**Hand-over note: household pressure washer, after the customer visit**

The customer runs a chain of garden and hardware stores in North America. They want a wheeled, corded electric pressure washer for cold tap water. Home owners will clean cars, deck boards and rough paving with it. It must treat paint gently, shift dirt from stone, and put on soap from its own supply.

**What they ask for**
- 100,000 a year. It is a low to middle priced product, so cost matters a good deal.
- Runs from a 120 V, 15 A household outlet, with ground-fault protection that trips at 4 to 6 mA.
- At least 4 L/min, with at least 8 MPa at the spray tip.
- No more than 16 MPa anywhere, even when the gun is snapped shut. The motor must then stop by itself, and restart when the trigger is pulled.
- At most 45 N on the middle of the trigger.
- At least 2 L of soap to a filling. Water must not run back into it.
- At most 15 kg empty, with all accessories. One person rolls it over lawn and gravel, and lifts it by its handle.
- With everything stowed, it stands on 600 x 800 mm of floor and is under 900 mm high.
- It doesn't topple on a 10 degree slope.
- Used in spray and sun, stored at 0 to 40 °C.
- For the carton, the handle comes off without tools.

**What it must fit**
- Garden hose: 3/4-11.5 NH.
- Pressure hose: M22 x 1.5 with a 14 mm spigot; 7.6 m long, 6 mm bore, 9.5 mm outside.
- Spray tips: 1/4 inch quick-connect.
- Cord: 10.7 m long, 9.5 mm thick.

The hose and cord must stow on the machine.

**The maker** builds garden machinery from plastic, tube and machined metal. Moulds may have two side slides at most. Motors, bearings and seals have to be bought.

---

**What the outlet and the gun demand**

A 15 A outlet allows a 14 A motor: 120 V x 14 A = 1,680 W. I aim for 4.5 L/min at 8.8 MPa at the tip, about 10.2 MPa at the pump. That is 10.2 MPa x 75 mL/s = 765 W of water power; the rest covers losses. The worst pressure comes when the gun snaps shut: an estimated 14.4 MPa at the pump. Lifting 15 kg puts 147 N through the handle's joints.

**Turning 1,680 W into pressure**

1. **Universal motor, 2.35 kg.** An induction motor is quieter, but the rest of the machine weighs about 11.3 kg. That leaves 3.7 kg under the limit, too little for one of this power.
2. **5:1 gear.** A 12-tooth pinion drives 60 teeth, so 15,000 rpm becomes 3,000. Direct drive would save the gear, but each valve would work 250 times a second instead of 50.
3. **Three 12 mm plungers on a 7 degree wobble plate.** On a 21 mm radius the stroke is 2 x 21 x tan 7° = 5.2 mm. Swept flow is 3 x 113 mm² x 5.16 mm x 3,000 = 5.25 L/min; I expect 4.5 after valve and seal losses.
4. **Aluminium pump body.** Gear case and plunger guide are die-cast. Cylinder block and head, which hold the pressure, are forged 6061-T6. Water inside the head's inner O-ring pushes with 1,520 mm² x 14.4 MPa = 22 kN. Four M8 bolts at 10 kN each hold it, metal to metal.

**Stopping when the gun shuts**

5. **One piston unloads the pump and switches the motor.** A pressure switch alone isn't enough. The spinning rotor (0.75 kg, 42 mm diameter) stores about 200 J, enough to push 15 mL into the shut hose at 13.4 MPa. The hose's 215 mL of water gives way by only about 1.6 mL at 16 MPa, plus the hose's swelling. So the piston also pushes a ball off a bypass seat. A non-return valve traps the hose pressure, which keeps the motor off until the trigger is pulled.
6. **Gun valve.** Spring (150 N) and water (about 100 N) hold the poppet shut. The stem lies 14 mm from the trigger's pin and the finger 112 mm: 250 x 14 / 112 = about 31 N.

**Soap and spray**

7. **Tank on the cart, venturi in the head.** A bottle on the lance would put over 2 kg at the end of the user's arm. The venturi has a 1.3 mm jet and a 1.8 mm throat. It draws only with the wide soap tip; with fine tips, back pressure seats a ball in the soap barb.
8. **Four tips.** 40 degrees for cars, 25 for decks, a turbo nozzle for paving, and soap. Three share one brass plug and differ in their inserts.

**Keeping spray off the motor**

9. **Two-part housing of flame-retardant PP, 2.5 mm walls.** The motor is double insulated, so no earth is needed. Air enters at the right end, passes round a baffle, cools the motor and leaves through the floor. A partition keeps the wet intake apart from the warm exhaust.

**Standing, rolling and stowing**

10. **Two 203 mm wheels and a rubber foot.** Four small wheels would sink into gravel. Here the foot is the brake on level ground, and the user tips the cart to roll it. On a slope the foot can't hold it, so a rubber chock goes under each wheel. Both chocks snap onto the left end of the crossbar when they aren't in use.
11. **Motor and pump lie across the frame.** The unit is about 290 mm long and fits the 330 mm between the side tubes, with its motor axis 200 mm up. Upright on the housing's floor, its middle would be over 50 mm higher, which costs stability.
12. **Bent 28 mm steel tube.** Every frame and handle bend has a 56 mm radius, twice the diameter. The handle's 25 mm spigots slide 60 mm into the frame's 25.6 mm bore, and sprung buttons lock them. In a lift each button carries 74 N.
13. **Nozzle panel with play.** PP grows about 0.12 mm per metre and °C. Over 358 mm and 20 °C that is 0.9 mm, or 0.43 mm a side; the screws have 0.5 mm in their holes. Sun can heat the panel past 43 °C, where that play is used up, so the tubes' holes must become slots.

**How the pieces are made**

- Frame, crossbar, handle: sawn, bent, drilled, joined, powder coated. The spigots have 0.6 mm of play in the frame, so they still slide when coated.
- Housings, panel, cord hook, gun shells, trigger, wheels: injection moulded, with even walls and draft. The lower housing uses both permitted slides.
- Tyres: soft TPE moulded onto the wheels.
- Tank: blow-moulded HDPE, with round corners.
- Chocks: cut from an extruded EPDM profile.
- Castings and forgings: bored and tapped on seats that carry stock; block and head are anodised.
- Gear: sintered and hardened. Wobble plate: forged and milled.
- Fittings, venturi, tip plugs, gland: turned brass.
- Plungers: turned 420 stainless, hardened and ground.
- Bought: motor, bearings, shaft, seals, valve cartridges, switches, spray inserts, hose, cord, screws.

**Order of assembly**

1. Weld and coat the frame. Fit foot, tank and lower housing.
2. Bolt the motor to the gear case, slide in the wobble unit and add 60 ml of oil.
3. Draw down the guide with its plungers, then add cylinder block and fitted head with the four long bolts.
4. Open the switch box, set the unloader's nut under pressure and close the box.
5. Slide on fan housing and partition, lower the unit in, wire it and clamp the cord.
6. Fit the upper housing, then the wheels, and snap the chocks onto the crossbar.
7. Dress the handle with panel, hooks and gun holder, and plug it in.
8. Build the gun's valve and trigger into one shell, close it and add the wand.

**Check against the brief**

- Outlet: current met, 14 A against 15. The ground-fault plug has to be ordered as class A, which trips at 4 to 6 mA.
- Flow and tip pressure: 4.5 L/min and 8.8 MPa by calculation; to be tested. So is whether the tips spare paint and clean stone.
- 16 MPa limit: estimated peak 14.4 MPa; to be tested. The motor should stop at 13.4 MPa in the hose and restart below about 6. About 70 N of the piston's balance is guessed O-ring friction, so every unit is set under pressure. What sun on the shut hose adds isn't worked out yet; if it can pass 16, that side needs a relief valve.
- Trigger: about 31 N calculated, without friction; to be tested.
- Soap: tank met, about 2.5 L against 2. The ball that keeps water out is to be tested, and so is the suction: the venturi should draw against 0.9 MPa, and hose, gun and tip make 0.5 to 0.8. Its jet is the narrowest passage between inlet and outlet, so the inlet screen matters.
- Mass: estimated 13.7 kg, under 15 but 1.1 kg over my own aim of 12.6. That is close for an estimate, so the first machine must be weighed. Rolling over lawn and gravel, and lifting by the handle: to be tested.
- Size: met, about 542 wide, 690 deep and 813 mm high against 600, 800 and 900, with cord and gun stowed.
- Slope: should topple at about 13 degrees; to be tested. With the handle downhill the foot carries hardly anything at 10 degrees, while 13.7 kg x 9.81 x sin 10° = 23 N pulls the cart away. The two chocks hold it. With their 30 degree face they stay put if the friction is at least tan 15° = 0.27, and I expect about 0.5 for rubber on wet paving; to be tested, on gravel too. They only help when they are set, so the manual tells the user to do that on every slope. Whether that is enough is to be asked of the customer.
- Spray, sun and storage: UV-stabilised outer plastics, baffle and drains; to be tested.
- Handle: met, two buttons and no tools.
- Connections: met, 3/4-11.5 NH, M22 x 1.5 with a 14 mm bore, and 1/4 inch plugs.
- Hose and cord: both need two layers on their hooks; to be tried.
- Slides: met, two at most.
- Volume: moulds, dies and forgings suit 100,000 a year; machining times are still to be worked out.
- Cost: not costed. The forged, machined pump and our own brass gun valve are dear for this class. Both must be priced before tools are ordered, the valve against a complete bought gun, which would need a new holder.

Other weak spots: the tank comes off only with tools. One of its corners could blow very thin, so it is blown from a programmed parison, and the first shots get a wall check there. The gun holder should let go at about 22 N, against 5 to 14 N from the wand's overhang; that and the strength of frame and mouldings are to be tested.

**A gun valve that waits for its price**

The model that follows still has our own gun valve. Its price and the pump's hold up the order for tools.

design.py (build123d, millimetres) builds the pieces and their assembly, and ends with product, the parts list, where each made piece names the folder of its shop programs. Its other words: bodies: what moves as one, the first standing still; joins: how the copies of a body hold; joints: a tree, each at 0 in the pose drawn; holds_by: the pair that keeps a setting, or hand, or load; stops: copies that meet at the end of a range; couples: gears, screws, belts and cables; followers: pushed along until they touch; rolls: how it runs on the floor; springs: their two ends; cables: drawn only; order: each copy with the way it comes from, and how far; show: about six seconds of the product at work; along: threaded on before the wire is fixed; in_place: wound, tied or threaded where it sits; yearly: how many are made in a year; spec: the ratings, loads, sizes and flows of such a product. Part 1 of 3:

FILE: design.py
"""Electric pressure washer on a two-wheel cart: 120 V, 14 A, 4.5 L/min, an estimated 14.4 MPa at most."""
from functools import cache
from math import acos, copysign, cos, degrees, hypot, pi, radians, sin, sqrt, tan

from build123d import *


WALL = 2.5  # of the mouldings
SQUEEZE = 0.03  # press fits between ground, bored or reamed faces, on the diameter
BEARING_FIT = 0.015  # the same at a bearing's ring
LEAD, LEAD_L = 0.6, 1.04  # the 30 degree lead-in of every bore that takes a seal or a pressed part
UP, DOWN, FRONT, REAR = (0, 0, 1), (0, 0, -1), (1, 0, 0), (-1, 0, 0)


def polar(r, angle):
    return r * cos(radians(angle)), r * sin(radians(angle))


def both_sides(half):
    """The right half of an outline or path, then its mirror image."""
    return [*half, *[(-p[0], *p[1:]) for p in reversed(half)]]


# Frame and handle
TUBE_D, TUBE_WALL, FRAME_WALL, BEND_R, TRACK = 28, 1.4, 1.2, 56, 179  # the frame's wider bore takes the spigots freely
TUBE_R = TUBE_D / 2
WHEEL_R, WHEEL_W, WHEEL_X, TYRE_T, SPOKES, TREAD_BLOCKS = 101.5, 40, 227.5, 4.5, 5, 28
AXLE_D, AXLE_L, AXLE_HEAD, CLIP_AT, HUB_FACE, HUB_WAIST = 12, 78, (26, 4), 73, 6, -13
LEAN = 15  # each length of the handle, from upright
UP_FORWARD, UP_BACK = Vector(0, *polar(1, 90 + LEAN)), Vector(0, *polar(1, 90 - LEAN))
NOSE = Vector(168, -330, 24.5)
HEEL = Vector(TRACK, 81, WHEEL_R)
JOINT = HEEL + UP_FORWARD * 288
KNEE = JOINT + UP_FORWARD * 63
ELBOW = KNEE + UP_BACK * 237
TOP = ELBOW + UP_FORWARD * 130
FRAME_PATH = both_sides([tuple(p) for p in (JOINT, HEEL, (TRACK, -238, WHEEL_R), NOSE)])
HANDLE_PATH = both_sides([tuple(p) for p in (JOINT, KNEE, ELBOW, TOP)])
CROSSBAR_D, COPE_D, GRIP_D, GRIP_L = 22, 28.25, 36, 244
CHOCK, CHOCK_CORE, CHOCK_CLIP, CHOCK_W = [(0, 0), (62, 0), (62, 30), (52, 30)], [(17, 4.5), (42, 4.5), (39, 17.3)], (56, 15), 25  # its face rises by 30 degrees
SPIGOT_D, SPIGOT_WALL, SPIGOT_IN, SPIGOT_OUT, BUTTON_AT = 25, 1.5, 25, 60, 30
FOOT_L, FOOT_RIBS, FOOT_RIB_W, FOOT_SCREW_X = 104, 9, 3.5, 31.5
RIVET_NUT_D = 9  # M6

# Housing, from the middle of its seam
HOUSING = Pos(15, -105, 200)
BOLT_Y, FOOT_W, FLOOR = 60, 42, -94
TUBE_Z = WHEEL_R - HOUSING.position.Z
FACET_R, BAND_UP, BAND_DOWN, BROW_UP = 5, 12, 16, 20
SEAM = [(-117, -138), (-103, -138), (-83, -162), (13, -162), (38, -138), (138, -138), (138, 105), (-117, 105)]
BROW = [*SEAM[1:5], (116, -138), (116, -105), (-103, -105)]
POCKET_SCREWS, POCKET_FLOOR = [(-64, -149), (-8, -149)], 6
RIM_SCREWS = [(129, -129), (120, 96), (10, 96), (-100, 96)]
FACE = Plane((0, -106.5, 66), x_dir=(1, 0, 0), z_dir=(0, *polar(1, 180 - LEAN)))  # carries the front panel
SHIELD = both_sides([(48, -47), (61, 9), (42, 44)])
SHIELD_FIELD = both_sides([(38, -29), (50, 2), (39, 35)])
SHIELD_T, SHIELD_FLOOR, SHIELD_SCREW_X = 9, 5.5, 28
SWITCH_AT = Pos(0, -24, 142)
VENT_W, VENT_TOP, VENT_BOTTOM, VENT_SLOTS, VENT_PITCH = 70, 35, -70, 5, 11
VENT = Plane((137.4, 0, 0), x_dir=(0, 1, 0), z_dir=(cos(radians(1.16)), 0, -sin(radians(1.16))))
CORD_D, GUARD_D, CORD_X, CLAMP_Y, CLAMP_SPAN = 9.5, 13, -45, 92, 22
TOWER_TOP, DEFLECTOR_X, BAFFLE_AT, BAFFLE_R, EYE_R = -5.5, 100, 26, 43, 20


def on_face(x, z):
    return x, FACE.origin.Y + FACET_R / cos(radians(LEAN)) + (z - FACE.origin.Z) * tan(radians(LEAN)), z


def on_cheek(x, z):
    return x, -101.5 + 0.1 * (x - 64) + 0.38 * (z - 75), z


# Corners of the housing's facets, one blend radius under the skin
RIDGE = both_sides([on_face(21, 139), (23, 14, 139), (38, -80, 123), (38, 20, 123), on_face(58, 76), on_face(62, -10), (42, 42, 106), (62, 66, -10)])
WING = [(82, -55, 138), (82, 9, 138), (22, -74, 113), (22, 16, 113), (46, -86, 119), (83, -87, 110), (96, -46, 122), (96, 7, 122), (107, -58, 110), (107, 5, 110),
        on_cheek(107, 88), on_cheek(70, 75), on_cheek(60, -10), on_cheek(116, -10), (22, -90, -10), (109, 36, 62), (116, 62, -10), (22, 62, -10)]
MOTOR_END = [(85, -56, 105), (85, 1, 105), (112, -56, 105), (112, 1, 105), (131, -62, 94), (131, -6, 94), (131, -81, 80), (112, -86, 80), (85, -86, 80),
             (135, -108, -10), (114, -120, -10), (85, -120, -10), (133, 36, 33), (135, 56, -10), (85, 56, -10)]
APRON = [(-107, 28, 37), (128, 28, 37), (-108, 78, 9), (129, 78, 9), (-109, 82, -10), (130, 82, -10), (-109, 20, -10), (130, 20, -10)]
HOOD = [(-90, -57, 86), (-90, 5, 86), (-143, -55, 80), (-143, 3, 80), (-146, -60, 35), (-146, 6, 35), (-90, -62, 35), (-90, 7, 35)]
TRAY = [(-115, -112, 10), (135, -112, 10), (135, 97, 10), (-115, 97, 10), (-113, -78, -89), (133, -78, -89), (133, 95, -89), (-113, 95, -89)]
CHIN = [(-103, -130, 10), (112, -130, 10), (112, -90, 10), (-103, -90, 10), (-101, -87, -89), (110, -87, -89), (110, -60, -89), (-101, -60, -89)]  # leaves a channel under each front corner

# Soap tank, from the floor under its pinched tabs
TANK = Pos(0, NOSE.Y + TUBE_R + 1.8, 0)
TANK_WALL, TANK_TAB_X, NECK_D, NECK_H = 1.8, 75, 50, 30
TANK_BODY = both_sides([(125, 0, 50.7), (142, 0, 58.5), (148.5, 0, 76), (148.5, 0, 110), (90, 0, 131), (50, -15, 50.7), (124, -12, 50.7), (140, -9, 58.5), (147, -7, 76), (147, -6, 105), (86, -14, 116), (147, 46, 120), (88, 48, 141), (146, 46, 100), (120, 48, 88), (85, 95, 128)])  # when it is full, its back leans on the housing
TANK_PANEL = both_sides([(44, -22, 49), (73, -22, 114), (77, -10, 130), (77, 0, 133.5), (44, -5, 50)])
NECK = Plane((0, 4, 142), x_dir=(1, 0, 0), z_dir=UP_FORWARD)
SOAP_HOLE = Plane((-72, 74.7, 146.07), z_dir=(0, 13, 47))  # on top

# Nozzle panel: y runs up the middle length of the handle, z forward
PANEL = Plane(Vector(0, KNEE.Y, KNEE.Z) + UP_BACK * 15, x_dir=(1, 0, 0), z_dir=(0, *polar(1, 180 - LEAN)))
PANEL_BACK, PANEL_FRONT, PANEL_TOP, PANEL_END = -4, 24, 187, 199
PANEL_OUTLINE = both_sides([(52, 90), (124, 30), (230, 30), (230, 67), (135, 67), (103, 95), (139, 151), (230, 151), (230, PANEL_TOP)])
PANEL_FIELD = both_sides([(63, 100), (122, 190)])
PANEL_SCREW_Y = (48, 169)
PANEL_PLAY = 1  # on each side of each tube, for the plastic to grow and shrink
GRILLE = [(side * (74.5 + 10 * column + 6 * row), 104 + 10.2 * row) for side in (-1, 1) for column in range(3) for row in range(6)]
TIP_X, TURBO_X, SOCKET_Z, SOCKET_D = (-50, 0, 50), -100, -4, 16
WIRE_D, WIRE_R, HOOK_X, HOOK_Y, HOOK_Z, HOOK_RISE, CLIP_Y = 5, 7.5, 25.5, 94.3, 3, 10, 123
HOOK_PATH = both_sides([(HOOK_X, PANEL_TOP + 0.5, HOOK_Z), (HOOK_X, HOOK_Y, HOOK_Z), (HOOK_X, HOOK_Y + 115 * tan(radians(HOOK_RISE)), HOOK_Z - 115), (HOOK_X, 146, HOOK_Z - 115)])
HOSE_D, HOSE_R, HOSE_PITCH, HOSE_TURNS, HOSE_Z = 9.5, 72, 10.4, 5, -47
CORD_HOOK_Y, BARREL_D, BARREL_L, SADDLE_T, FINGER_L = 109, 36, 76, 19, 82
CORD_LOOPS, CORD_PITCH, CORD_TOP, CORD_BOTTOM = 7, 10.4, 622, 267
HOLDER_Y, CRADLE_L, WEB_END, HOLDER_RIB_Y, WEB_RIB_Y = (78, 146), 112, 66, (98, 109, 120, 131), (91, 122, 139)
HOLDER_SCREW_Y, LIP_Y, LIP_H = (92, 130), (91, 125.5), 5.1
PLUG_D, PLUG_L, TIP_L, TURBO_AT = 11.9, 20, 34, 29  # 1/4 inch quick-connect plug
TIPS = [(1.2, 80), (1.4, 60), (4.4, 40)]  # bore and vee of the 25 degree, 40 degree and soap inserts
INSERT_D, INSERT_AT, INSERT_FLANGE, INSERT_L = 7, 29, 3, 6.5

# Gun: x runs to the tip from the collar's face, y up
GUN_SLOPE = 41.5
GUN_WAY = Vector(0, *polar(1, 270 - GUN_SLOPE))
GUN = Plane((235, -134, 393), x_dir=GUN_WAY, z_dir=(-1, 0, 0))
BARREL_R, BARREL_NOSE, SHOULDER, SCALLOPS, SCALLOP_PITCH = 16.5, -86, -268, 5, 31
GUN_BODY = [(-282, -30), (-282, 22), (-408, 29), (-470, 12), (-456, -30)]
GUN_GRIP = [(-418, -18), (-454, 4), (-535, -101), (-497.5, -128)]
GUN_GUARDS = [[(-338, -20), (-358, -20), (-424, -148), (-406, -158)], [(-405, -140), (-519, -101), (-523, -119), (-410, -159)]]
BARREL_SCREWS, GRIP_SCREWS = [(-100, -11.8), (-258, -11.8)], [(-334, -19), (-432, 6), (-505, -105), (-416, -147)]
GUN_SCREWS = BARREL_SCREWS + GRIP_SCREWS
VALVE_X, VALVE_D, VALVE_L, SEAT_AT, VALVE_COLLAR = -272, 22, 77, 21.5, 22
GUN_INLET_AT, GUN_INLET_BOSS, GUN_INLET_L, GUN_INLET_D, GUN_INLET_IN = 43, 25, 23, 18, 13
WAND_D, WAND_WALL, WAND_THREAD, GUN_TUBE_L, WAND_L, HEX = 14, 2.5, (14, 1), 255, 334, 22  # both tubes are hard drawn
TRIGGER_PIVOT, TRIGGER_W, TRIGGER_SWING = (-362, 14), 14, 7.2
TRIGGER_FRONT = [(-356, 19.6), (-356, -12), (-404, -46), (-447, -112)]
TRIGGER_BACK = [(-457.5, -105), (-412.5, -37), (-368, -5), (-368, 20)]
LOCK_PIVOT, LOCK_HUB, LOCK_L, LOCK_ANGLE, LOCK_SWING = (-442, -93), 4.05, 24.2, 236.7, 100
RIDGE_X, FREE_PLAY = -359.9, 0.2  # where the trigger bears on the poppet's washer; the nut sets the play
HOSE_THREAD, HOSE_SPIGOT = (22, 1.5), 14  # M22 x 1.5 hose coupling with a 14 mm spigot

# Pump: z runs from the motor's face to the head, x to the front
PUMP = Plane((2, -141, 200), x_dir=(0, -1, 0), z_dir=(-1, 0, 0))
MODULE, PINION_TEETH, GEAR_TEETH, SHIFT, GEAR_Z, GEAR_W = 1, 12, 60, 0.3, 18, 9
MOTOR_X, MOTOR_L, TERMINALS = -MODULE * (PINION_TEETH + GEAR_TEETH) / 2, 110, [(x, -43, -50) for x in (-19, 19)]
MOTOR_SCREWS = [(MOTOR_X, y) for y in (-17, 17)]
SHAFT_D, SHAFT_L, DRIVE_PIN_D, DRIVE_PIN_X, DRIVE_PIN_IN, WOBBLE_D = 12, 85, 5, 12, 7, 56
THRUST, NEEDLE, NEEDLE_Z = (35, 52, 12), (16, 10), 3  # thrust bearing 51107, needle bearing HK1210
SLANT, PLUNGER_D, PLUNGER_L, PLUNGER_CIRCLE, PLUNGER_TIP_R, PLUNGER_GROOVE = 7, 12, 68.5, 21, 22, 5
CYLINDERS = (90, 210, 330)
THRUST_Z, WOBBLE_Z = GEAR_Z - THRUST[2], GEAR_Z + GEAR_W
SLANTED = Pos(0, -(THRUST[2] + PLUNGER_TIP_R) * sin(radians(SLANT)), 9) * Rot(-SLANT, 0, 0)  # off centre, so that the plungers bear over the balls all round
CASE_H, GASKET_T, GUIDE_H, BLOCK_H, CASE_FLOOR = 77, 0.5, 25, 28, 4
BLOCK_Z = CASE_H + GUIDE_H
HEAD_Z = BLOCK_Z + BLOCK_H
OIL_SEAL, LEAK_GAP, WATER_SEAL, SUPPORT_H, SUPPORT_SUNK = (18, 5), 3, (22, 6), 5, 2
PUMP_BOLTS, GUIDE_SCREWS, FLANGE_T = [(x, y) for x in (-25, 25) for y in (-38, 38)], [(0, -43.5), (0, 43.5)], 6
DOWELS, DOWEL = PUMP_BOLTS[::3], (10, 8)
EARS, EAR_Z, EAR_HOLE = (50, -64), 66, 10.5
HEAD_R, HEAD_T, BLOCK_T, VALVE, OUTLET_CIRCLE, INLET_CIRCLE = 42, 19, 17, (10, 8), 12, 30
HEAD_RINGS, RING_GROOVE = (20.5, 38), (3, 1.5)
PORT_Z, PORT_Y, PORT_R, INLET_FACE, REAR_FACE, BARB_FACE = 14, 16, 12, 50, -78, -34
PORT_THREAD, PORT_L, PORT_RING = (16, 1.5), 19, 3.2  # M16 x 1.5 with an O-ring under the shoulder
# Diameters and depths from the head's rear face: each step is narrower, so that no O-ring is dragged over a cross hole
UNLOADER_BORES, OUTLET_BORES, GALLERY = [(15, 38.5), (13, 56), (11, 62.7)], [(12, 39.5), (VALVE[0], 56)], (8, 76)
PLUG_THREAD, PLUG_IN, PLUG_RINGS, PLUG_SEAT, CROSS_AT, SPILL_AT = (18, 1.5), 47, (24, 43.5), 8.5, 35, 52.5
PISTON_D, ROD_D, PISTON_FLOOR, PISTON_RINGS, ROD_END, ROD_THREAD, UNLOADER_TRAVEL = 8, 5, 33, (41, 27.5), 52, 14, 3
BYPASS_D, BYPASS_L, BYPASS_RING, BALL_D, PIN_TIP, BUTTON_TRAVEL = 4, 16, 13, 6, 62, 2.7
BALL_DEEP = PLUG_IN + BYPASS_L + sqrt(BALL_D ** 2 - BYPASS_D ** 2) / 2
BOX, BOX_Y, BOX_SCREWS, BOX_CABLE = (37, 48, 71.5), 5.5, [(-20.5, 5.5), (20.5, 5.5)], (-2, 9)
MICRO_SIZE, MICRO_Y, MICRO_Z, MICRO_HOLES = (10.3, 27.8, 15.9), 9.1, -2.3, [(-2, -5.1), (20.2, -15.4)]  # V3 microswitch, holes 22.2 x 10.3
GARDEN_THREAD, GARDEN_MINOR, GARDEN_DEPTH, SWIVEL_FLOOR = (27.3, 2.209), 24.9, 13.5, 6.2  # 3/4-11.5 NH coupling, ASME B1.20.7
SPRINGS = {  # wire, outside, active coils, free length
    "plunger": (2, 18.4, 5, 32), "unloader": (2.5, 15, 8, 40.7), "bypass": (0.6, 6, 5, 12), "poppet": (2, 10.4, 8, 31.2)}
UNLOADER_SPRING_L, BYPASS_SPRING_L, POPPET_SPRING_L = 34, GALLERY[1] - BALL_DEEP - 1.8, 26


# Features that many pieces share

def rectangle(w, h, x=0, y=0):
    return [(x - w / 2, y - h / 2), (x + w / 2, y - h / 2), (x + w / 2, y + h / 2), (x - w / 2, y + h / 2)]


def drafted(outline, z0, z1, corner=0, lean=1, edge=0, inset=0):
    """A polygon with round corners, extruded from z0 to z1 with its sides leaning in; edge blends the far rim; inset gives the room inside a wall."""
    with BuildPart() as part:
        with BuildSketch() as sketch:
            Polygon(*outline, align=None)
            if corner:
                fillet(sketch.vertices(), corner)
            if inset:
                offset(amount=-inset)
        extrude(amount=abs(z1 - z0) - inset)
        if lean:
            draft(part.faces().filter_by(Plane.XY, reverse=True), Plane.XY, lean)
        if edge:
            fillet(part.faces().sort_by(Axis.Z)[-1].edges(), edge - inset)
    return (part.part if z1 > z0 else part.part.mirror(Plane.XY)).moved(Pos(0, 0, z0))


def turned(*profile):
    """A solid of revolution about z, from (radius, z) corners."""
    with BuildPart() as part:
        with BuildSketch(Plane.XZ):
            Polygon(*profile, align=None)
        revolve()
    return part.part


def post(d, z0, z1, lean=0):
    """A round boss or hole of diameter d at z0, which narrows by its draft toward z1."""
    return turned((0, z0), (d / 2, z0), (d / 2 - abs(z1 - z0) * tan(radians(lean)), z1), (0, z1))


def ring(bore, d, z0, z1):
    return turned((bore / 2, z0), (d / 2, z0), (d / 2, z1), (bore / 2, z1))


def hexagon(across, z0, z1):
    return drafted([polar(across / sqrt(3), 60 * k) for k in range(6)], z0, z1, lean=0)


def faceted(corners, radius):
    """A body of flat facets over these corners, with every edge blended."""
    with BuildPart() as part:
        ConvexPolyhedron(corners)
        offset(amount=radius)
    return part.part


def bent(path, radius, d, wall=0):
    """Tube or wire along a path of straights and bends."""
    with BuildPart() as part:
        with BuildLine() as line:
            FilletPolyline(*path, radius=radius)
        with BuildSketch(Plane(path[0], z_dir=Vector(path[1]) - Vector(path[0]))):
            Circle(d / 2)
            if wall:
                Circle(d / 2 - wall, mode=Mode.SUBTRACT)
        sweep(path=line.wire())
    return part.part


def facing(at, way):
    """The place at a point, with z along a way."""
    return Plane(at, z_dir=way).location


def cut(*shapes):
    add(list(shapes), mode=Mode.SUBTRACT)


def seal_bore(d, mouth, floor):
    """A bore along z with a lead-in at its mouth."""
    return turned((0, mouth), (d / 2 + LEAD, mouth), (d / 2, mouth + copysign(LEAD_L, floor - mouth)), (d / 2, floor), (0, floor))


def land(d, z):
    """The outline of the groove for a 1.5 mm O-ring, on a spigot that slides into a bore d."""
    return [(d / 2 - 0.04, z - 1), (d / 2 - 1.15, z - 1), (d / 2 - 1.15, z + 1), (d / 2 - 0.04, z + 1)]


def drill(holes):
    """Holes as (mouth, way in, diameter, depth, finish, pitch): a seat is bored and has a lead-in, a tapped or reamed one has its pilot, a jig-drilled one its point."""
    for at, way, d, depth, *how in holes:
        with Locations(facing(at, way)):
            cut(seal_bore(d, 0, depth) if "seat" in how else post(d, 0, depth))
            if "tap" in how:
                cut(post(d - how[1], 0, depth + 1.6 * how[1]))
            if "ream" in how:
                cut(post(d - 0.2, 0, depth + 0.6))
            if "jig" in how:
                cut(turned((0, depth), (d / 2, depth), (0, depth + 0.3 * d)))


def involute(teeth, shift, backlash=0.05):
    """The outline of a spur gear with 20 degree teeth; a tooth points along +x."""
    pitch = MODULE * teeth / 2
    base, root, tip = pitch * cos(radians(20)), pitch - MODULE * (1.25 - shift), pitch + MODULE * (1 + shift)
    unwound = lambda r: degrees(tan(acos(base / r)) - acos(base / r))
    half = degrees((MODULE * (pi / 2 + 2 * shift * tan(radians(20))) - backlash) / 2 / pitch) + unwound(pitch)
    start = max(base, root)
    flank = [(r, half - unwound(r)) for r in (start, (start + tip) / 2, tip)]
    with BuildSketch() as sketch:
        with BuildLine():
            for k in range(teeth):
                a, b = 360 * k / teeth, 360 * (k + 1) / teeth
                ThreePointArc(*[polar(r, a - w) for r, w in flank])
                ThreePointArc(*[polar(r, a + w) for r, w in flank])
                Line(polar(tip, a - flank[2][1]), polar(tip, a + flank[2][1]))
                gap = [(start, a + flank[0][1]), (root, a + flank[0][1]), (root, b - flank[0][1]), (start, b - flank[0][1])]
                Polyline(*[polar(*p) for p in (gap if start > root else gap[1:3])])
        make_face()
    return sketch.sketch


# Cart

def frame_holes():
    """(mouth, way in, diameter, depth) for axles, housing bolts, handle buttons, foot and tank."""
    holes = []
    for side in (-1, 1):
        holes += [((side * (TRACK + TUBE_R), 0, WHEEL_R), (-side, 0, 0), AXLE_D + 0.3, TUBE_D + 2),
                  *[((side * TRACK, HOUSING.position.Y + y, WHEEL_R + TUBE_R), (0, 0, -1), 6.6, TUBE_D + 2) for y in (-BOLT_Y, BOLT_Y)],
                  (tuple(spigot_plane(side).from_local_coords((0, TUBE_R, 0.29 - BUTTON_AT))), tuple(-spigot_plane(side).y_dir), 6.6, 5),  # its play lies above the button
                  ((side * FOOT_SCREW_X, NOSE.Y, NOSE.Z - TUBE_R), (0, 0, 1), RIVET_NUT_D, 6),
                  ((side * TANK_TAB_X, NOSE.Y + TUBE_R, NOSE.Z), (0, -1, 0), RIVET_NUT_D, 6)]
    return holes


def spigot_plane(side):
    return Plane((side * TRACK, JOINT.Y, JOINT.Z), x_dir=(1, 0, 0), z_dir=UP_FORWARD)


def make_frame():
    with BuildPart() as frame:
        add(bent(FRAME_PATH, BEND_R, TUBE_D, FRAME_WALL))
        drill(frame_holes())
    return frame.part


def make_crossbar():
    with BuildPart() as bar:
        add(ring(CROSSBAR_D - 2 * TUBE_WALL, CROSSBAR_D, -TRACK + 7, TRACK - 7))
        with Locations((0, 0, -TRACK), (0, 0, TRACK)):  # coped to the side tubes
            Cylinder(COPE_D / 2, 40, rotation=(90, 0, 0), mode=Mode.SUBTRACT)
    return bar.part

def handle_holes():
    """For the panel's screws, the gun holder and the cord hook."""
    point, forward = lambda *p: tuple(PANEL.from_local_coords(p)), tuple(PANEL.z_dir)
    return [*[(point(x, y, -TUBE_R), forward, 4.5, TUBE_D + 2) for x in (-TRACK, TRACK) for y in PANEL_SCREW_Y],
            *[(point(TRACK, y, -TUBE_R), forward, RIVET_NUT_D, 6) for y in HOLDER_SCREW_Y],
            (point(-TRACK - TUBE_R, CORD_HOOK_Y, 0), (1, 0, 0), RIVET_NUT_D, 6)]


def make_handle():
    with BuildPart() as handle:
        add(bent(HANDLE_PATH, BEND_R, TUBE_D, TUBE_WALL))
        drill(handle_holes())
    return handle.part


SPIGOT_HOLES = [((0, SPIGOT_D / 2, -BUTTON_AT), (0, -1, 0), 6.1, 5)]


def make_spigot():
    with BuildPart() as spigot:
        add(ring(SPIGOT_D - 2 * SPIGOT_WALL, SPIGOT_D, -SPIGOT_OUT, SPIGOT_IN))
        drill(SPIGOT_HOLES)
    return spigot.part


def make_grip():
    return ring(TUBE_D - 1, GRIP_D, -GRIP_L / 2, GRIP_L / 2)

def make_foot():
    """A ribbed saddle under the front tube, about the tube's axis."""
    with BuildPart() as foot:
        with BuildSketch(Plane.YZ):
            Circle(TUBE_R + 4)
            split(bisect_by=Plane.XZ)
        extrude(amount=FOOT_L / 2 - 1, both=True)
        with GridLocations((FOOT_L - FOOT_RIB_W) / (FOOT_RIBS - 1), 0, FOOT_RIBS, 1):
            add(drafted(rectangle(FOOT_RIB_W, 40), 0, -NOSE.Z, corner=1.2, lean=0.6, edge=0.6))
        Cylinder(TUBE_R, 2 * FOOT_L, rotation=(0, 90, 0), mode=Mode.SUBTRACT)
        with Locations((-FOOT_SCREW_X, 0), (FOOT_SCREW_X, 0)):
            cut(post(7.8, -30, 0), post(12.5, -30, -TUBE_R - 3))
    return foot.part


def make_wheel_chock():
    """A hollow wedge of one section throughout; the trough in its back snaps onto the crossbar."""
    with BuildPart() as chock:
        add(drafted(CHOCK, 0, CHOCK_W, corner=1.5, lean=0))
        cut(drafted(CHOCK_CORE, -1, CHOCK_W + 1, corner=2, lean=0), Pos(*CHOCK_CLIP) * post(CROSSBAR_D, -1, CHOCK_W + 1))
    return chock.part


def wheel_body(inset=0):
    """The rim, five spokes and the hub, as one skin that is open toward the frame."""
    r, half = WHEEL_R - TYRE_T - inset, WHEEL_W / 2
    with BuildPart() as window:
        with BuildSketch(Plane.XY.offset(half)) as sketch:
            Circle(81)
            Polygon((26, 0), polar(130, -37), (130, 0), polar(130, 37), align=None, mode=Mode.INTERSECT)
            fillet(sketch.vertices().sort_by(Axis.X)[0], 14)
            fillet(sketch.vertices().sort_by(Axis.X)[-2:], 7)
            if inset:
                offset(amount=inset)
        extrude(amount=-WHEEL_W - 1, taper=1.5)
    with BuildPart() as body:
        add(turned((0, -half), (r, -half), (r - 0.7, half - 2 - inset / 2), (r - 2.7, half - inset), (82 + inset / 2, half - inset), (78 + inset / 2, half - 5 - inset),
                   (27, half - 4 - inset), (26, half - 6 - inset), (19 + inset / 2, half - 6 - inset), (16 + inset, HUB_FACE - inset), (0, HUB_FACE - inset)))
        with PolarLocations(0, SPOKES, start_angle=-6):
            cut(window.part)
    return body.part


def make_wheel():
    with BuildPart() as wheel:
        add(wheel_body())
        cut(wheel_body(WALL))
        add(post(AXLE_D + 7, HUB_FACE - 1, TRACK + TUBE_R + 2.9 - WHEEL_X, lean=0.6))
        cut(*[post(AXLE_D + 0.25, HUB_WAIST, HUB_WAIST + way * 25, lean=-0.55) for way in (-1, 1)])
    return wheel.part


def make_tyre():
    r, half = WHEEL_R - TYRE_T, WHEEL_W / 2
    with BuildPart() as notch:
        ConvexPolyhedron([(WHEEL_R - 2, 0, 0), (WHEEL_R + 0.4, -4, 0), (WHEEL_R + 0.4, 4, 0), (WHEEL_R - 1.8, 0, -half), (WHEEL_R - 1.8, 0, half), (WHEEL_R + 0.4, 0, -half), (WHEEL_R + 0.4, 0, half)])
    with BuildPart() as tyre:
        add(turned((r, -half), (WHEEL_R - 2, -half), (WHEEL_R - 0.8, 3 - half), (WHEEL_R, -2), (WHEEL_R - 1.5, -0.6), (WHEEL_R - 1.5, 0.6), (WHEEL_R, 2), (WHEEL_R - 0.8, half - 5), (WHEEL_R - 2, half - 2), (r - 0.7, half - 2)))
        with PolarLocations(0, TREAD_BLOCKS):
            cut(notch.part)
    return tyre.part


def axle_profile():
    r, (head, high) = AXLE_D / 2, AXLE_HEAD
    return [(0, -AXLE_L), (r - 1, -AXLE_L), (r, 1 - AXLE_L), (r, 0), (head / 2, 0), (head / 2, high - 1.5), (head / 2 - 2, high), (0, high)]


AXLE_HOLES = [((AXLE_D / 2, 0, -CLIP_AT), (-1, 0, 0), 2.5, AXLE_D + 1)]


def make_axle():
    with BuildPart() as axle:
        add(turned(*axle_profile()))
        drill(AXLE_HOLES)
    return axle.part


# Housing and tank

def vent_outline(gap=0):
    w = VENT_W / 2 + gap
    return both_sides([(w + 2, VENT_BOTTOM), (w, VENT_TOP - 16 + gap), (w - 15, VENT_TOP + gap)])


def pump_opening(way):
    """Where the pump leaves the left end of each half of the housing."""
    y = PUMP.origin.Y - HOUSING.position.Y
    return Plane.YZ * drafted([(y - 50, -way), (y + 50, -way), (y + 48.5, 50 * way), (y - 48.5, 50 * way)], -104, -250, lean=0)


def vent_opening():
    return VENT * drafted(vent_outline(0.4), -8, 60, corner=8, lean=0)


def cord_opening():
    return Pos(CORD_X, 98, 0) * Rot(-90, 0, 0) * post(GUARD_D, 0, 60)


@cache
def upper_body(inset=0):
    r = FACET_R - inset
    wing = faceted(WING, r) - FACE * drafted(both_sides([(45, -80), (64, 9), (70, 110)]), 40, -1, lean=0, inset=-inset)
    slope = Plane((0, SEAM[0][1] + 2, BROW_UP), z_dir=(0, -7, 26)).offset(-inset)  # of the nose, down to its tip
    brow = drafted(BROW, 0, BROW_UP, corner=9, lean=3, edge=3, inset=inset).split(slope, Keep.BOTTOM)
    with BuildPart() as body:
        add([faceted(RIDGE, r), wing, wing.mirror(Plane.YZ), faceted(MOTOR_END, r), faceted(APRON, r), faceted(HOOD, r)])
        split(bisect_by=Plane.XY)
        add([drafted(SEAM, 0, BAND_UP, corner=9, lean=3, edge=3, inset=inset), brow])
        cut(*[drafted(rectangle(16, 13, *at), BROW_UP, POCKET_FLOOR, corner=2, lean=4, inset=-inset) for at in POCKET_SCREWS],
            SWITCH_AT * drafted(rectangle(34, 58), 4, 0, corner=4, lean=10, inset=-inset))
    return body.part


def face_recess():
    return FACE * drafted(both_sides([(29, 51), (16, 72)]), 0.5, -1.3, corner=2, lean=20)


SHIELD_PILOTS = [(tuple(FACE.from_local_coords((x, 0))), tuple(-FACE.z_dir), 2.3, 12) for x in (-SHIELD_SCREW_X, SHIELD_SCREW_X)]


def upper_moulding():
    with BuildPart() as housing:
        add(upper_body())
        cut(upper_body(WALL))
        with Locations(*RIM_SCREWS):
            add(post(10, BAND_UP - 1, 0, lean=1))
        with Locations(*POCKET_SCREWS):
            add(post(10, POCKET_FLOOR - 1, 0, lean=1))
        with Locations(*RIM_SCREWS, *POCKET_SCREWS):
            cut(post(4.8, -1, BAND_UP + 1, lean=0.6))
        for x in (-SHIELD_SCREW_X, SHIELD_SCREW_X):  # pads behind the front panel's screws
            ConvexPolyhedron([FACE.from_local_coords((x + side * w, y, z)) for side in (-1, 1) for w, y, z in ((3, -4, -1), (3, -4, -7), (3.6, 24, -1))])
        cut(pump_opening(1), vent_opening(), cord_opening(), face_recess(), SWITCH_AT * drafted(rectangle(22.2, 30.2), 1, -5, lean=0))
    return housing.part


def make_upper_housing():
    with BuildPart() as housing:
        add(upper_moulding())
        drill(SHIELD_PILOTS)
    return housing.part


def shield_body(inset=0):
    with BuildPart() as body:
        add(drafted(SHIELD, 0, SHIELD_T, corner=6, lean=12, edge=2.5, inset=inset))
        cut(drafted(SHIELD_FIELD, SHIELD_T + 0.5, SHIELD_FLOOR, corner=6, lean=35, inset=-inset),
            drafted(both_sides([(36, -42), (38, -38)]), SHIELD_T + 0.5, SHIELD_T - 1, corner=0.8, lean=15, inset=-inset))
    return body.part


def make_front_panel():
    with BuildPart() as panel:
        add([shield_body(), drafted(SHIELD, 0, 0.8, corner=6, lean=0)])
        cut(shield_body(2))
        with Locations((-SHIELD_SCREW_X, 0), (SHIELD_SCREW_X, 0)):
            add(post(8, SHIELD_FLOOR - 1, 0, lean=1))
            cut(post(3.2, -1, SHIELD_T))
    return panel.part


def towers():
    """Under the gear case's ears."""
    return [(PUMP.origin.X - EAR_Z - HOUSING.position.X, PUMP.origin.Y - x - HOUSING.position.Y) for x in EARS]


@cache
def lower_body(inset=0):
    with BuildPart() as body:
        add([faceted(TRAY, FACET_R - inset), faceted(CHIN, FACET_R - inset)])
        split(bisect_by=Plane.XY, keep=Keep.BOTTOM)
        cut(drafted(rectangle(262, 60, 10, 112), FLOOR - 1, -BAND_DOWN + 1, corner=8, lean=2, inset=-inset) & drafted(rectangle(238, 90, 10, 112), FLOOR - 2, 0, lean=1, inset=-inset),
            Plane((0, -123, -28), x_dir=(1, 0, 0), z_dir=(0, *polar(1, 203.5))) * drafted([(-78, -90), (38, -90), (24, 0), (-64, 0)], 0, -7, corner=8, lean=15, inset=-inset),
            Plane.YZ * drafted(both_sides([(18, FLOOR - 6), (10, TUBE_Z + CROSSBAR_D / 2 + 1)]), -150, 170, lean=0, inset=-inset),
            *[Pos(*at) * post(19 + 2 * inset, FLOOR - 1, TOWER_TOP - WALL + inset, lean=1) for at in towers()])
        add(drafted(SEAM, 0, -BAND_DOWN, corner=9, lean=3, edge=3, inset=inset) - [Pos(*at) * post(19 + 2 * inset, FLOOR - 1, TOWER_TOP - WALL + inset, lean=1) for at in towers()])
    return body.part


def saddle_plane(side, y):
    """On a side tube's axis: x along the tube, y up, z outward."""
    return Plane((side * TRACK - HOUSING.position.X, y, TUBE_Z), x_dir=(0, side, 0), z_dir=(side, 0, 0))


def saddle_reach(side):
    return 26.5 if side > 0 else 76.5


def under_saddle(side, more=0):
    """The room under a foot, in its own plane; with more, the floor of its pockets, which has draft."""
    r, root = TUBE_R + more, -saddle_reach(side) - 2
    with BuildPart() as room:
        with BuildSketch(Plane.ZY):
            Circle(r)
            Polygon((root, -20), (r, -20), (r, 0), *[(z, r - z * more / 280) for z in (2.3 * more, root)], align=None)
        extrude(amount=FOOT_W / 2 + 1, both=True)
    return room.part


def saddle(side):
    """A ribbed foot that arches from the end wall over a side tube."""
    root, top = -saddle_reach(side), TUBE_R + 3
    with BuildPart() as foot:
        with BuildSketch(Plane.ZY):
            with BuildLine():
                Polyline((root, top + 14), (root, 1), (top + 1, 1), (top + 1, 12))
                ThreePointArc((top + 1, 12), (2, top + 8), (-16, top + 13))
                Line((-16, top + 13), (root, top + 14))
            make_face()
        extrude(amount=FOOT_W / 2, both=True)
        add(drafted(rectangle(FOOT_W, 100), root, 20, lean=0.6), mode=Mode.INTERSECT)
        cut(under_saddle(side), *[drafted(rectangle(w, 44, x, 26), 20, root - 1, lean=0.6) - under_saddle(side, 3) for x, w in ((-14, 7), (0, 14.5), (14, 7))])
    return foot.part


def vent_slots():
    return [VENT * drafted(rectangle(5, high - VENT_BOTTOM - 8, x, (high + VENT_BOTTOM + 8) / 2), 4.5, -2, corner=1.5, lean=3)
            for k in range(VENT_SLOTS) for x in [(k - (VENT_SLOTS - 1) / 2) * VENT_PITCH] for high in [VENT_TOP - 8 - abs(x) / 3]]


def make_lower_housing():
    clamp_screws = [(CORD_X + side * CLAMP_SPAN / 2, CLAMP_Y) for side in (-1, 1)]
    with BuildPart() as housing:
        add(lower_body())
        add([saddle_plane(side, y) * foot for side in (-1, 1) for foot in [saddle(side)] for y in (-BOLT_Y, BOLT_Y)])
        cut(lower_body(WALL))
        add(VENT * drafted(vent_outline(), 0, 4, corner=8, lean=5))
        with Locations(*RIM_SCREWS, *POCKET_SCREWS, *clamp_screws):
            add(post(9.5, 1 - BAND_DOWN, 0, lean=1))
        add(drafted(rectangle(CLAMP_SPAN, 3, CORD_X, CLAMP_Y), 1 - BAND_DOWN, -CORD_D / 2 + 1.4))  # the cord's bed, which with the clamp squeezes it by a fifth
        with Locations(*towers()):
            add(post(9.5, TOWER_TOP - 1, TOWER_TOP - 17, lean=1))
            cut(post(3.95, TOWER_TOP + 1, TOWER_TOP - 15, lean=0.6))
        with Locations(*RIM_SCREWS, *POCKET_SCREWS):
            cut(post(3.45, 1, -14, lean=0.6))
        with Locations(*clamp_screws):
            cut(post(2.9, 1, -14, lean=0.6))
        for x in (DEFLECTOR_X - 1.5, DEFLECTOR_X + WALL + 1.5):  # guides of the deflector
            add([drafted(rectangle(2.4, 24, x, y), FLOOR + 1, FLOOR + 14) for y in (-42, 42)])
        cut(pump_opening(-1), cord_opening(), *vent_slots(), *exhaust_slots(),
            *[saddle_plane(side, y) * Rot(-90, 0, 0) * post(7.4, 0, TUBE_R + 6) for side in (-1, 1) for y in (-BOLT_Y, BOLT_Y)])
    return housing.part


def exhaust_slots():
    """In the floor, with two drains between vent and deflector."""
    slots = [drafted(rectangle(5, 40, x, y), FLOOR - 1, FLOOR + WALL + 1, corner=2, lean=0) for x in range(-30, 51, 16) for y in (-48, 48)]
    return [*slots, *[Pos(DEFLECTOR_X + 20, y) * post(5, FLOOR - 1, FLOOR + WALL + 1) for y in (-48, 48)]]


def make_cord_clamp():
    with BuildPart() as clamp:
        add(drafted(rectangle(CLAMP_SPAN + 9, 9), 0, 3.5, corner=4))
        add(drafted(rectangle(14, 8), 3, 7, corner=1, lean=3))
        Cylinder(CORD_D / 2 - 0.5, 20, rotation=(90, 0, 0), mode=Mode.SUBTRACT)
        with GridLocations(CLAMP_SPAN, 0, 2, 1):
            Cylinder(1.9, 20, mode=Mode.SUBTRACT)
    return clamp.part


def fan_room(wall=0):
    """Round the motor and its fan; z runs from the motor's face to the vent."""
    return turned((0, 1), (46.7 + wall, 1), (45.3 + wall, 79 + wall / 2), (42.6 + wall, 82 + wall / 2), (41.9 + wall, 123 + wall / 2), (38 + wall / 2, 126 + wall),
                  (EYE_R + 0.1 + wall, 126 + wall), (EYE_R + wall, 131), (0, 131))


def fan_exhaust():
    return drafted(rectangle(48.6, 30, 0, -45), 0, 62)


def make_fan_housing():
    """A cup that keeps drips off the whole motor. The fan draws through its eye and drives the air through the motor and out underneath, where the terminals key it."""
    with BuildPart() as housing:
        add(fan_room(2.3))
        cut(fan_room(), fan_exhaust())
    return housing.part


def deflector_room():
    return turned((0, -1), (44.6, -1), (44.4, 11.6), (BAFFLE_R + 0.2, 12.6), (BAFFLE_R, BAFFLE_AT - 3), (BAFFLE_R - 2, BAFFLE_AT - 3), (BAFFLE_R - 2.1, BAFFLE_AT), (0, BAFFLE_AT))


def make_air_deflector():
    """A partition that carries the motor's tail and parts the vent's wet room from the rest; its baffle stands between the slots and the fan's eye."""
    floor = FLOOR + WALL
    outline = [(-134, 8.5), (-134, -12.5), (-122, -12.5), (-87.5, floor), (-16.5, floor), (-11, -83), (11, -83), (16.5, floor), (79, floor), (81.5, -12.5), (101, -12.5),
               (101, 8.5), (79.5, 8.5), (51, 26), (30, 83), (6, 118), (-57, 118), (-84, 100.8), (-92.7, 93), (-124.8, 8.5)]
    with BuildPart() as deflector:
        add([drafted(outline, 0, WALL, corner=2), post(2 * BAFFLE_R, BAFFLE_AT - 3, BAFFLE_AT + WALL, lean=1)])
        with PolarLocations(BAFFLE_R + 2, 6):
            add(drafted(rectangle(9, 2.6), 1, BAFFLE_AT + WALL, lean=0.6))
        cut(deflector_room())
    return deflector.part


def tank_body(inset=0):
    r = NECK_D / 2 - inset
    with BuildPart() as body:
        add([faceted(TANK_BODY, 12 - inset), faceted(TANK_PANEL, 9 - inset)])
        add(NECK * turned((0, -34), (r - 10, -34), (r + 4, -6), (r + 4, -1), (r, 8), (r, NECK_H - 9), (r + 1, NECK_H - 7), (r + 1, NECK_H - 5), (r, NECK_H - 3), (r, NECK_H + inset), (0, NECK_H + inset)))
    return body.part


def tank_tabs():
    return [Plane.XZ * drafted(rectangle(30, 30, x, NOSE.Z + 3), -TANK_WALL, TANK_WALL, corner=6, lean=0) for x in (-TANK_TAB_X, TANK_TAB_X)]


def tank_holes():
    return [*[((x, TANK_WALL, NOSE.Z), (0, -1, 0), 6.6, 2 * TANK_WALL + 2) for x in (-TANK_TAB_X, TANK_TAB_X)], (tuple(SOAP_HOLE.origin), tuple(-SOAP_HOLE.z_dir), 9, 6)]


def make_tank():
    with BuildPart() as tank:
        add([tank_body(), *tank_tabs()])
        cut(tank_body(TANK_WALL))
        with Locations((-TANK_TAB_X, 0), (TANK_TAB_X, 0)):  # the skin folds into the tabs
            cut(drafted(rectangle(29, 4), 41, 39.8, lean=50))
        drill(tank_holes())
    return tank.part


def make_tank_cap():
    """Snaps over the neck's bead; z = 0 is the neck's rim."""
    r = NECK_D / 2
    with BuildPart() as cap:
        add(turned((0, 2.8), (12, 2.5), (r - 4, 1.6), (r - 3.8, 0), (r + 0.66, 0), (r + 0.74, -7), (r + 0.52, -8.8), (r + 1.2, -11), (r + 1.3, -14), (r + 3.3, -14), (r + 2.9, -1), (r - 1, 3.5), (12, 5), (0, 5.3)))
        with PolarLocations(r + 3.5, 16):
            add(drafted(rectangle(3.6, 8), -14, 0, corner=1.6, lean=1, edge=1))
        add(drafted([(-r - 2, -13), (-r - 2, 13), (-r - 24, 7), (-r - 24, -7)], -14, -11, corner=3, lean=3))  # pull tab
        with Locations((r + 11, 0)):  # eye for a tether
            add(ring(7, 14, -14, -11))
        Cylinder(0.75, 20, mode=Mode.SUBTRACT)  # vent
    return cap.part


# What hangs on the handle

@cache
def panel_body(inset=0):
    with BuildPart() as ends:  # the arms wrap round the tubes
        with BuildSketch(Plane.XZ) as sketch:
            Polygon(*both_sides([(PANEL_END + 0.6 - inset, PANEL_BACK - 8), (PANEL_END - 1 - inset, PANEL_FRONT + 0.5 - inset)]), align=None)
            fillet(sketch.vertices().group_by(Axis.Y)[-1], 21 - inset)
        extrude(amount=-2 * PANEL_TOP)
    with BuildPart() as body:
        add(drafted(PANEL_OUTLINE, PANEL_BACK, PANEL_FRONT, corner=9, lean=1.5, edge=4, inset=inset))
        add(ends.part, mode=Mode.INTERSECT)
        cut(Pos(0, 170, PANEL_FRONT) * Rot(6.5, 0, 0) * Pos(0, -170) * drafted(PANEL_FIELD, 9, 0, corner=12, lean=35, inset=-inset))
    return body.part


def tube_notches():
    r = TUBE_R + 0.1
    return [Plane.XZ * drafted(rectangle(TUBE_D + 2 * PANEL_PLAY, 60, x, r - 30), 0, -250, corner=r, lean=0) for x in (-TRACK, TRACK)]


def clip_windows():
    return [drafted(rectangle(7, 12, x, CLIP_Y), PANEL_FRONT, HOOK_Z - 1.8, lean=0.6) for x in (-HOOK_X, HOOK_X)]


def sockets():
    """In the top wall, for the tips and for the hose hook's ends."""
    holes = [*[(x, SOCKET_Z, SOCKET_D) for x in (TURBO_X, *TIP_X)], *[(x, HOOK_Z, WIRE_D + 0.6) for x in (-HOOK_X, HOOK_X)]]
    return [facing((x, PANEL_TOP - 5, z), (0, 1, 0)) * post(d, 0, 60) for x, z, d in holes]

def make_nozzle_panel():
    with BuildPart() as clip:  # a jaw beside a window, with its barb
        with BuildSketch(Plane.XZ):
            Polygon((3.2, 18), (5.6, 18), (5, -4), (3.2, -4), (1.8, HOOK_Z - 2.9), (1.8, HOOK_Z - 1.8), (3.2, HOOK_Z - 1.8), align=None)
        extrude(amount=5, both=True)
        add(drafted(rectangle(20, 10), 18, -5, lean=0.6), mode=Mode.INTERSECT)
    with BuildPart() as panel:
        add(panel_body())
        cut(panel_body(WALL))
        add(drafted(rectangle(250, WALL, 0, PANEL_TOP - WALL / 2), PANEL_BACK, SOCKET_Z - 16, lean=0.6))  # shelf for the tips
        with Locations(*[(x, y) for x in (-TRACK, TRACK) for y in PANEL_SCREW_Y]):
            add(post(8.5, PANEL_FRONT - 1.5, 11, lean=1))
            cut(post(2.8, 0, PANEL_FRONT - 1.8))
        for x in (-HOOK_X, HOOK_X):  # webs that the hose hook leans on
            add(drafted(rectangle(2.2, 21, x, 101.5), PANEL_FRONT - 1, HOOK_Z + WIRE_D / 2, lean=0.6) & panel_body(WALL / 2))
        with Locations((-HOOK_X, CLIP_Y), (HOOK_X, CLIP_Y)):
            add([clip.part, clip.part.mirror(Plane.YZ)])
        with Locations(*GRILLE):
            cut(post(6.5, 15, PANEL_FRONT + 1))
        cut(*tube_notches(), *clip_windows(), *sockets())
    return panel.part


def make_hose_hook():
    return bent(HOOK_PATH, WIRE_R, WIRE_D)


def make_hook_saddle():
    """Sits on the side of the tube, whose axis is y."""
    with BuildPart() as saddle:
        add(turned((0, 6), (20, 6), (19.6, SADDLE_T), (15.3, SADDLE_T), (15.2, SADDLE_T + 5), (12.8, SADDLE_T + 5), (12.7, SADDLE_T - 1.5), (0, SADDLE_T - 1.5)))
        add(post(13, SADDLE_T - 2, SADDLE_T + 5.5, lean=1))  # carries the screw's clamping force
        add(drafted(rectangle(6, 4.4, 0, 16.6), SADDLE_T - 1, SADDLE_T + 3.6))  # keys the hook
        cut(turned((9, 5), (17.4, 5), (17.2, SADDLE_T - 3), (9.2, SADDLE_T - 3)), post(6.6, 12, 30, lean=-0.6))
        Cylinder(TUBE_R, 60, rotation=(90, 0, 0), mode=Mode.SUBTRACT)
    return saddle.part

def make_cord_hook():
    """A barrel with a ribbed finger; z = 0 bears on the saddle."""
    r = BARREL_D / 2
    finger = [(-r + 3, 0), (r - 3, 0), (r - 5, FINGER_L + 12), (5 - r, FINGER_L + 12)]
    with BuildPart() as pockets:
        add(drafted(finger, BARREL_L, BARREL_L + 9, corner=12, lean=2, inset=WALL + 0.3))
        cut(*[drafted(rib, BARREL_L + 9, BARREL_L, lean=2) for rib in (rectangle(2.2, 200), *[rectangle(40, 2.2, 0, y) for y in range(38, FINGER_L, 20)])])
    with BuildPart() as hook:
        add(drafted(finger, BARREL_L + 9, BARREL_L, corner=12, lean=2))
        cut(pockets.part)
        add(post(BARREL_D + 1.6, BARREL_L + 9, 0, lean=0.6))
        cut(post(BARREL_D - 4, BARREL_L + 10, 9, lean=0.6), post(31, -1, 5.5, lean=1), post(6.6, 0, 30), drafted(rectangle(6.3, 10, 0, 17), 0, 4))
    return hook.part


def cradle_plane():
    """The gun's frame, as the panel's frame sees it."""
    return PANEL.location.inverse() * GUN.location


def cradle_rim(height):
    return Plane(cradle_plane() * Pos(0, height) * Rot(90, 0, 0))


def holder_troughs(wall):
    """One round the tube, one round the gun's barrel."""
    return [Pos(TRACK, 0) * Rot(-90, 0, 0) * post(TUBE_D + 2 * wall, *HOLDER_Y), cradle_plane() * Rot(0, 90, 0) * post(2 * BARREL_R - 0.06 + 2 * wall, SHOULDER, SHOULDER + CRADLE_L)]


def holder_web(front, back):
    """It twists from the tube's trough to the gun's, between two heights over its middle."""
    ends = [cradle_plane() * Pos(x, -1.5, BARREL_R + 1) for x in (SHOULDER + WEB_END, SHOULDER + 4)]
    with BuildPart() as web:
        for end in ends:
            (x, y, z), side = end.position, TRACK + TUBE_R + 1
            with BuildSketch(Plane.XZ.offset(-y)):
                Polygon((side, back - 4), (x, z + back), (x, z + front), (side, front - 4), align=None)
        loft(ruled=True)
    return web.part


def under_lips(height, out=0):
    """Windows through the cradle, up to a height over the barrel's axis."""
    windows = [drafted(rectangle(6, 8, GUN.origin.X + side * (BARREL_R - 2.3 + out), y), -40, 30, lean=0.6) for side in (-1, 1) for y in LIP_Y]
    return [window.split(cradle_rim(height)) for window in windows]


def make_gun_holder():
    tube, cradle = holder_troughs(3.5)
    with BuildPart() as gun_side:
        add(cradle)
        for y in HOLDER_RIB_Y:
            add(drafted(rectangle(80, 3, GUN.origin.X, y), 30, -60, lean=0.6) & holder_troughs(7.5)[1])
        split(bisect_by=cradle_rim(1))
        for y in LIP_Y:  # the barrel snaps in behind these
            add((drafted(rectangle(80, 8.2, GUN.origin.X, y), -40, 30, lean=0.6) & cradle).split(cradle_rim(LIP_H)))
        cut(*under_lips(0), *under_lips(-8, 2.5))  # the second blunts the windows' outer edges
    with BuildPart() as holder:
        add(tube)
        split(bisect_by=Plane.XY.offset(-1), keep=Keep.BOTTOM)
        add(drafted(rectangle(80, HOLDER_Y[1] - HOLDER_Y[0], TRACK, sum(HOLDER_Y) / 2), 0, -30), mode=Mode.INTERSECT)
        add([gun_side.part, holder_web(2.2, -2.2) & drafted(rectangle(80, 53, TRACK + 30, 115), 25, -25)])
        add([holder_web(5.5, 0) & drafted(rectangle(80, 3, TRACK + 30, y), -15, 25, lean=0.6) for y in WEB_RIB_Y])
        with Locations(*[(TRACK, y) for y in HOLDER_SCREW_Y]):
            add(post(19, -10, -TUBE_R - 4, lean=3))
            cut(post(6.6, -30, 0))
        cut(*holder_troughs(0))
    return holder.part


def make_tip_plug():
    """z = 0 is the nose that enters the coupler; the collar snaps over the barb, and the water presses the insert onto the lip."""
    with BuildPart() as plug:
        add(turned((0, 0), *plug_profile(), (7, PLUG_L), (7, PLUG_L + 2), (5.5, PLUG_L + 2), (5.5, PLUG_L + 5.2), (5.8, PLUG_L + 5.2), (5.8, PLUG_L + 5.6), (5.4, TIP_L - 0.4), (5, TIP_L), (0, TIP_L)))
        cut(seal_bore(INSERT_D, 0, INSERT_AT + INSERT_FLANGE), post(INSERT_D - 1, 0, TIP_L))
    return plug.part


def plug_profile():
    r = PLUG_D / 2
    return [(r - 1, 0), (r, 1), (r, 7), (r - 1.1, 8.1), (r - 1.1, 10.9), (r, 12), (r, PLUG_L)]


def make_tip_collar():
    with BuildPart() as collar:
        add(turned((5.45, 0), (7.9, 0), (8.3, 11), (13.5, 11.5), (14, 14), (6.05, 14), (5.9, 3), (5.45, 3)))
        with PolarLocations(0, 12):
            ConvexPolyhedron([(r, side * w, z) for side in (-1, 1) for r, w, z in ((7, 0.7, 1), (9.5, 0.7, 1), (13, 0.9, 12), (7, 0.9, 12))])
        with GridLocations(0, 23, 1, 2):  # guards beside the fan
            add(drafted(rectangle(12, 2.4), 13.5, 16.5, corner=0.8, lean=3))
    return collar.part


SWIRL_HOLE = [((1, -6, PLUG_L + 32), (0, 1, 0), 1.5, 6)]  # off centre, to swirl the rotor


TURBO_THREAD, TURBO_BORE, TURBO_HEX = (24, 1.5), 21.3, 25
TURBO_HOLE = [((0, 0, 72), (0, 0, -1), 5, 5)]


def make_turbo_plug():
    """Quick-connect nose, hexagon, thread, O-ring groove and jet nose."""
    r, seal = TURBO_THREAD[0] / 2, TURBO_BORE / 2 - 0.05
    shank = [(r - 1.2, -6), (r - 1.2, 3), (r, 3), (r, 9.7), (seal, 11), (seal, 16), (seal - 1.5, 16), (seal - 1.5, 18.65), (seal, 18.65), (seal, 19.4), (seal - 0.6, 20), (6, 20), (6, 27), (0, 27)]
    with BuildPart() as plug:
        add(turned((0, 0), *plug_profile(), (9, PLUG_L), (9, TURBO_AT - 6), *[(x, TURBO_AT + z) for x, z in shank]))
        add(hexagon(TURBO_HEX, TURBO_AT - 6, TURBO_AT))
        cut(post(7, 0, TURBO_AT + 25))
        drill(SWIRL_HOLE)
    return plug.part


def make_turbo_body():  # its thread is cut after moulding
    with BuildPart() as body:
        add(turned((0, 0), (15.5, 0), (16.5, 2), (16.5, 5), (11.5, 68), (9, 72), (0, 72)))
        cut(post(TURBO_THREAD[0], 0, 11), post(TURBO_THREAD[0] - TURBO_THREAD[1], 0, 13.5), seal_bore(TURBO_BORE, 13.5, 21), turned((0, 21), (10.1, 21), (7.6, 65), (7.5, 65), (7.5, 68), (0, 68)))
        drill(TURBO_HOLE)
        with PolarLocations(0, 4):
            ConvexPolyhedron([(r, side * w, z) for side in (-1, 1) for r, w, z in ((15.9, 1, 12), (19, 1.6, 12), (10.2, 1.6, 73), (19, 3.2, 73))], mode=Mode.SUBTRACT)
    return body.part


# Gun and wand

@cache
def gun_body(inset=0):
    """The half of the gun on the +z side of its seam."""
    r = BARREL_R - inset
    with BuildPart() as body:
        add(Rot(0, 90, 0) * turned((0, BARREL_NOSE + 0.9 - inset), (r - 1, BARREL_NOSE - inset), (r, BARREL_NOSE - 3 - inset), (r, SHOULDER), (r + 3, SHOULDER - 20), (r, SHOULDER - 50), (0, SHOULDER - 50)))
        split(bisect_by=Plane.XY)
        for k in range(SCALLOPS):
            cut(Pos(-114 - SCALLOP_PITCH * k, BARREL_R + 23) * post(52 + 2 * inset, -1, 20, lean=-3))
        add(drafted(GUN_BODY, 0, 20.5, corner=20, lean=2, edge=17, inset=inset))
        add(drafted(rectangle(30, 14, SHOULDER - 15.1, -14), 0, 7, corner=3.5, lean=2, inset=inset))  # stops the gun on its holder
        add(drafted(GUN_GRIP, 0, 17, corner=14, lean=2, edge=12, inset=inset))
        add([drafted(bar, 0, 15.5 - k, corner=6, lean=2, edge=4.5, inset=inset) for k, bar in enumerate(GUN_GUARDS)])
    return body.part


def gun_openings():
    """For the tube, the hose inlet and the trigger."""
    return [Rot(0, 90, 0) * post(WAND_D + 0.2, BARREL_NOSE - 6, BARREL_NOSE + 60),
            Pos(VALVE_X - GUN_INLET_AT, 0) * Rot(90, 0, 0) * post(GUN_INLET_D + 0.4, 15, 80),
            drafted([(-358, -19), (-369, -42), (-431, -42), (-413, -19)], -1, TRIGGER_W / 2 + 0.6, lean=3)]
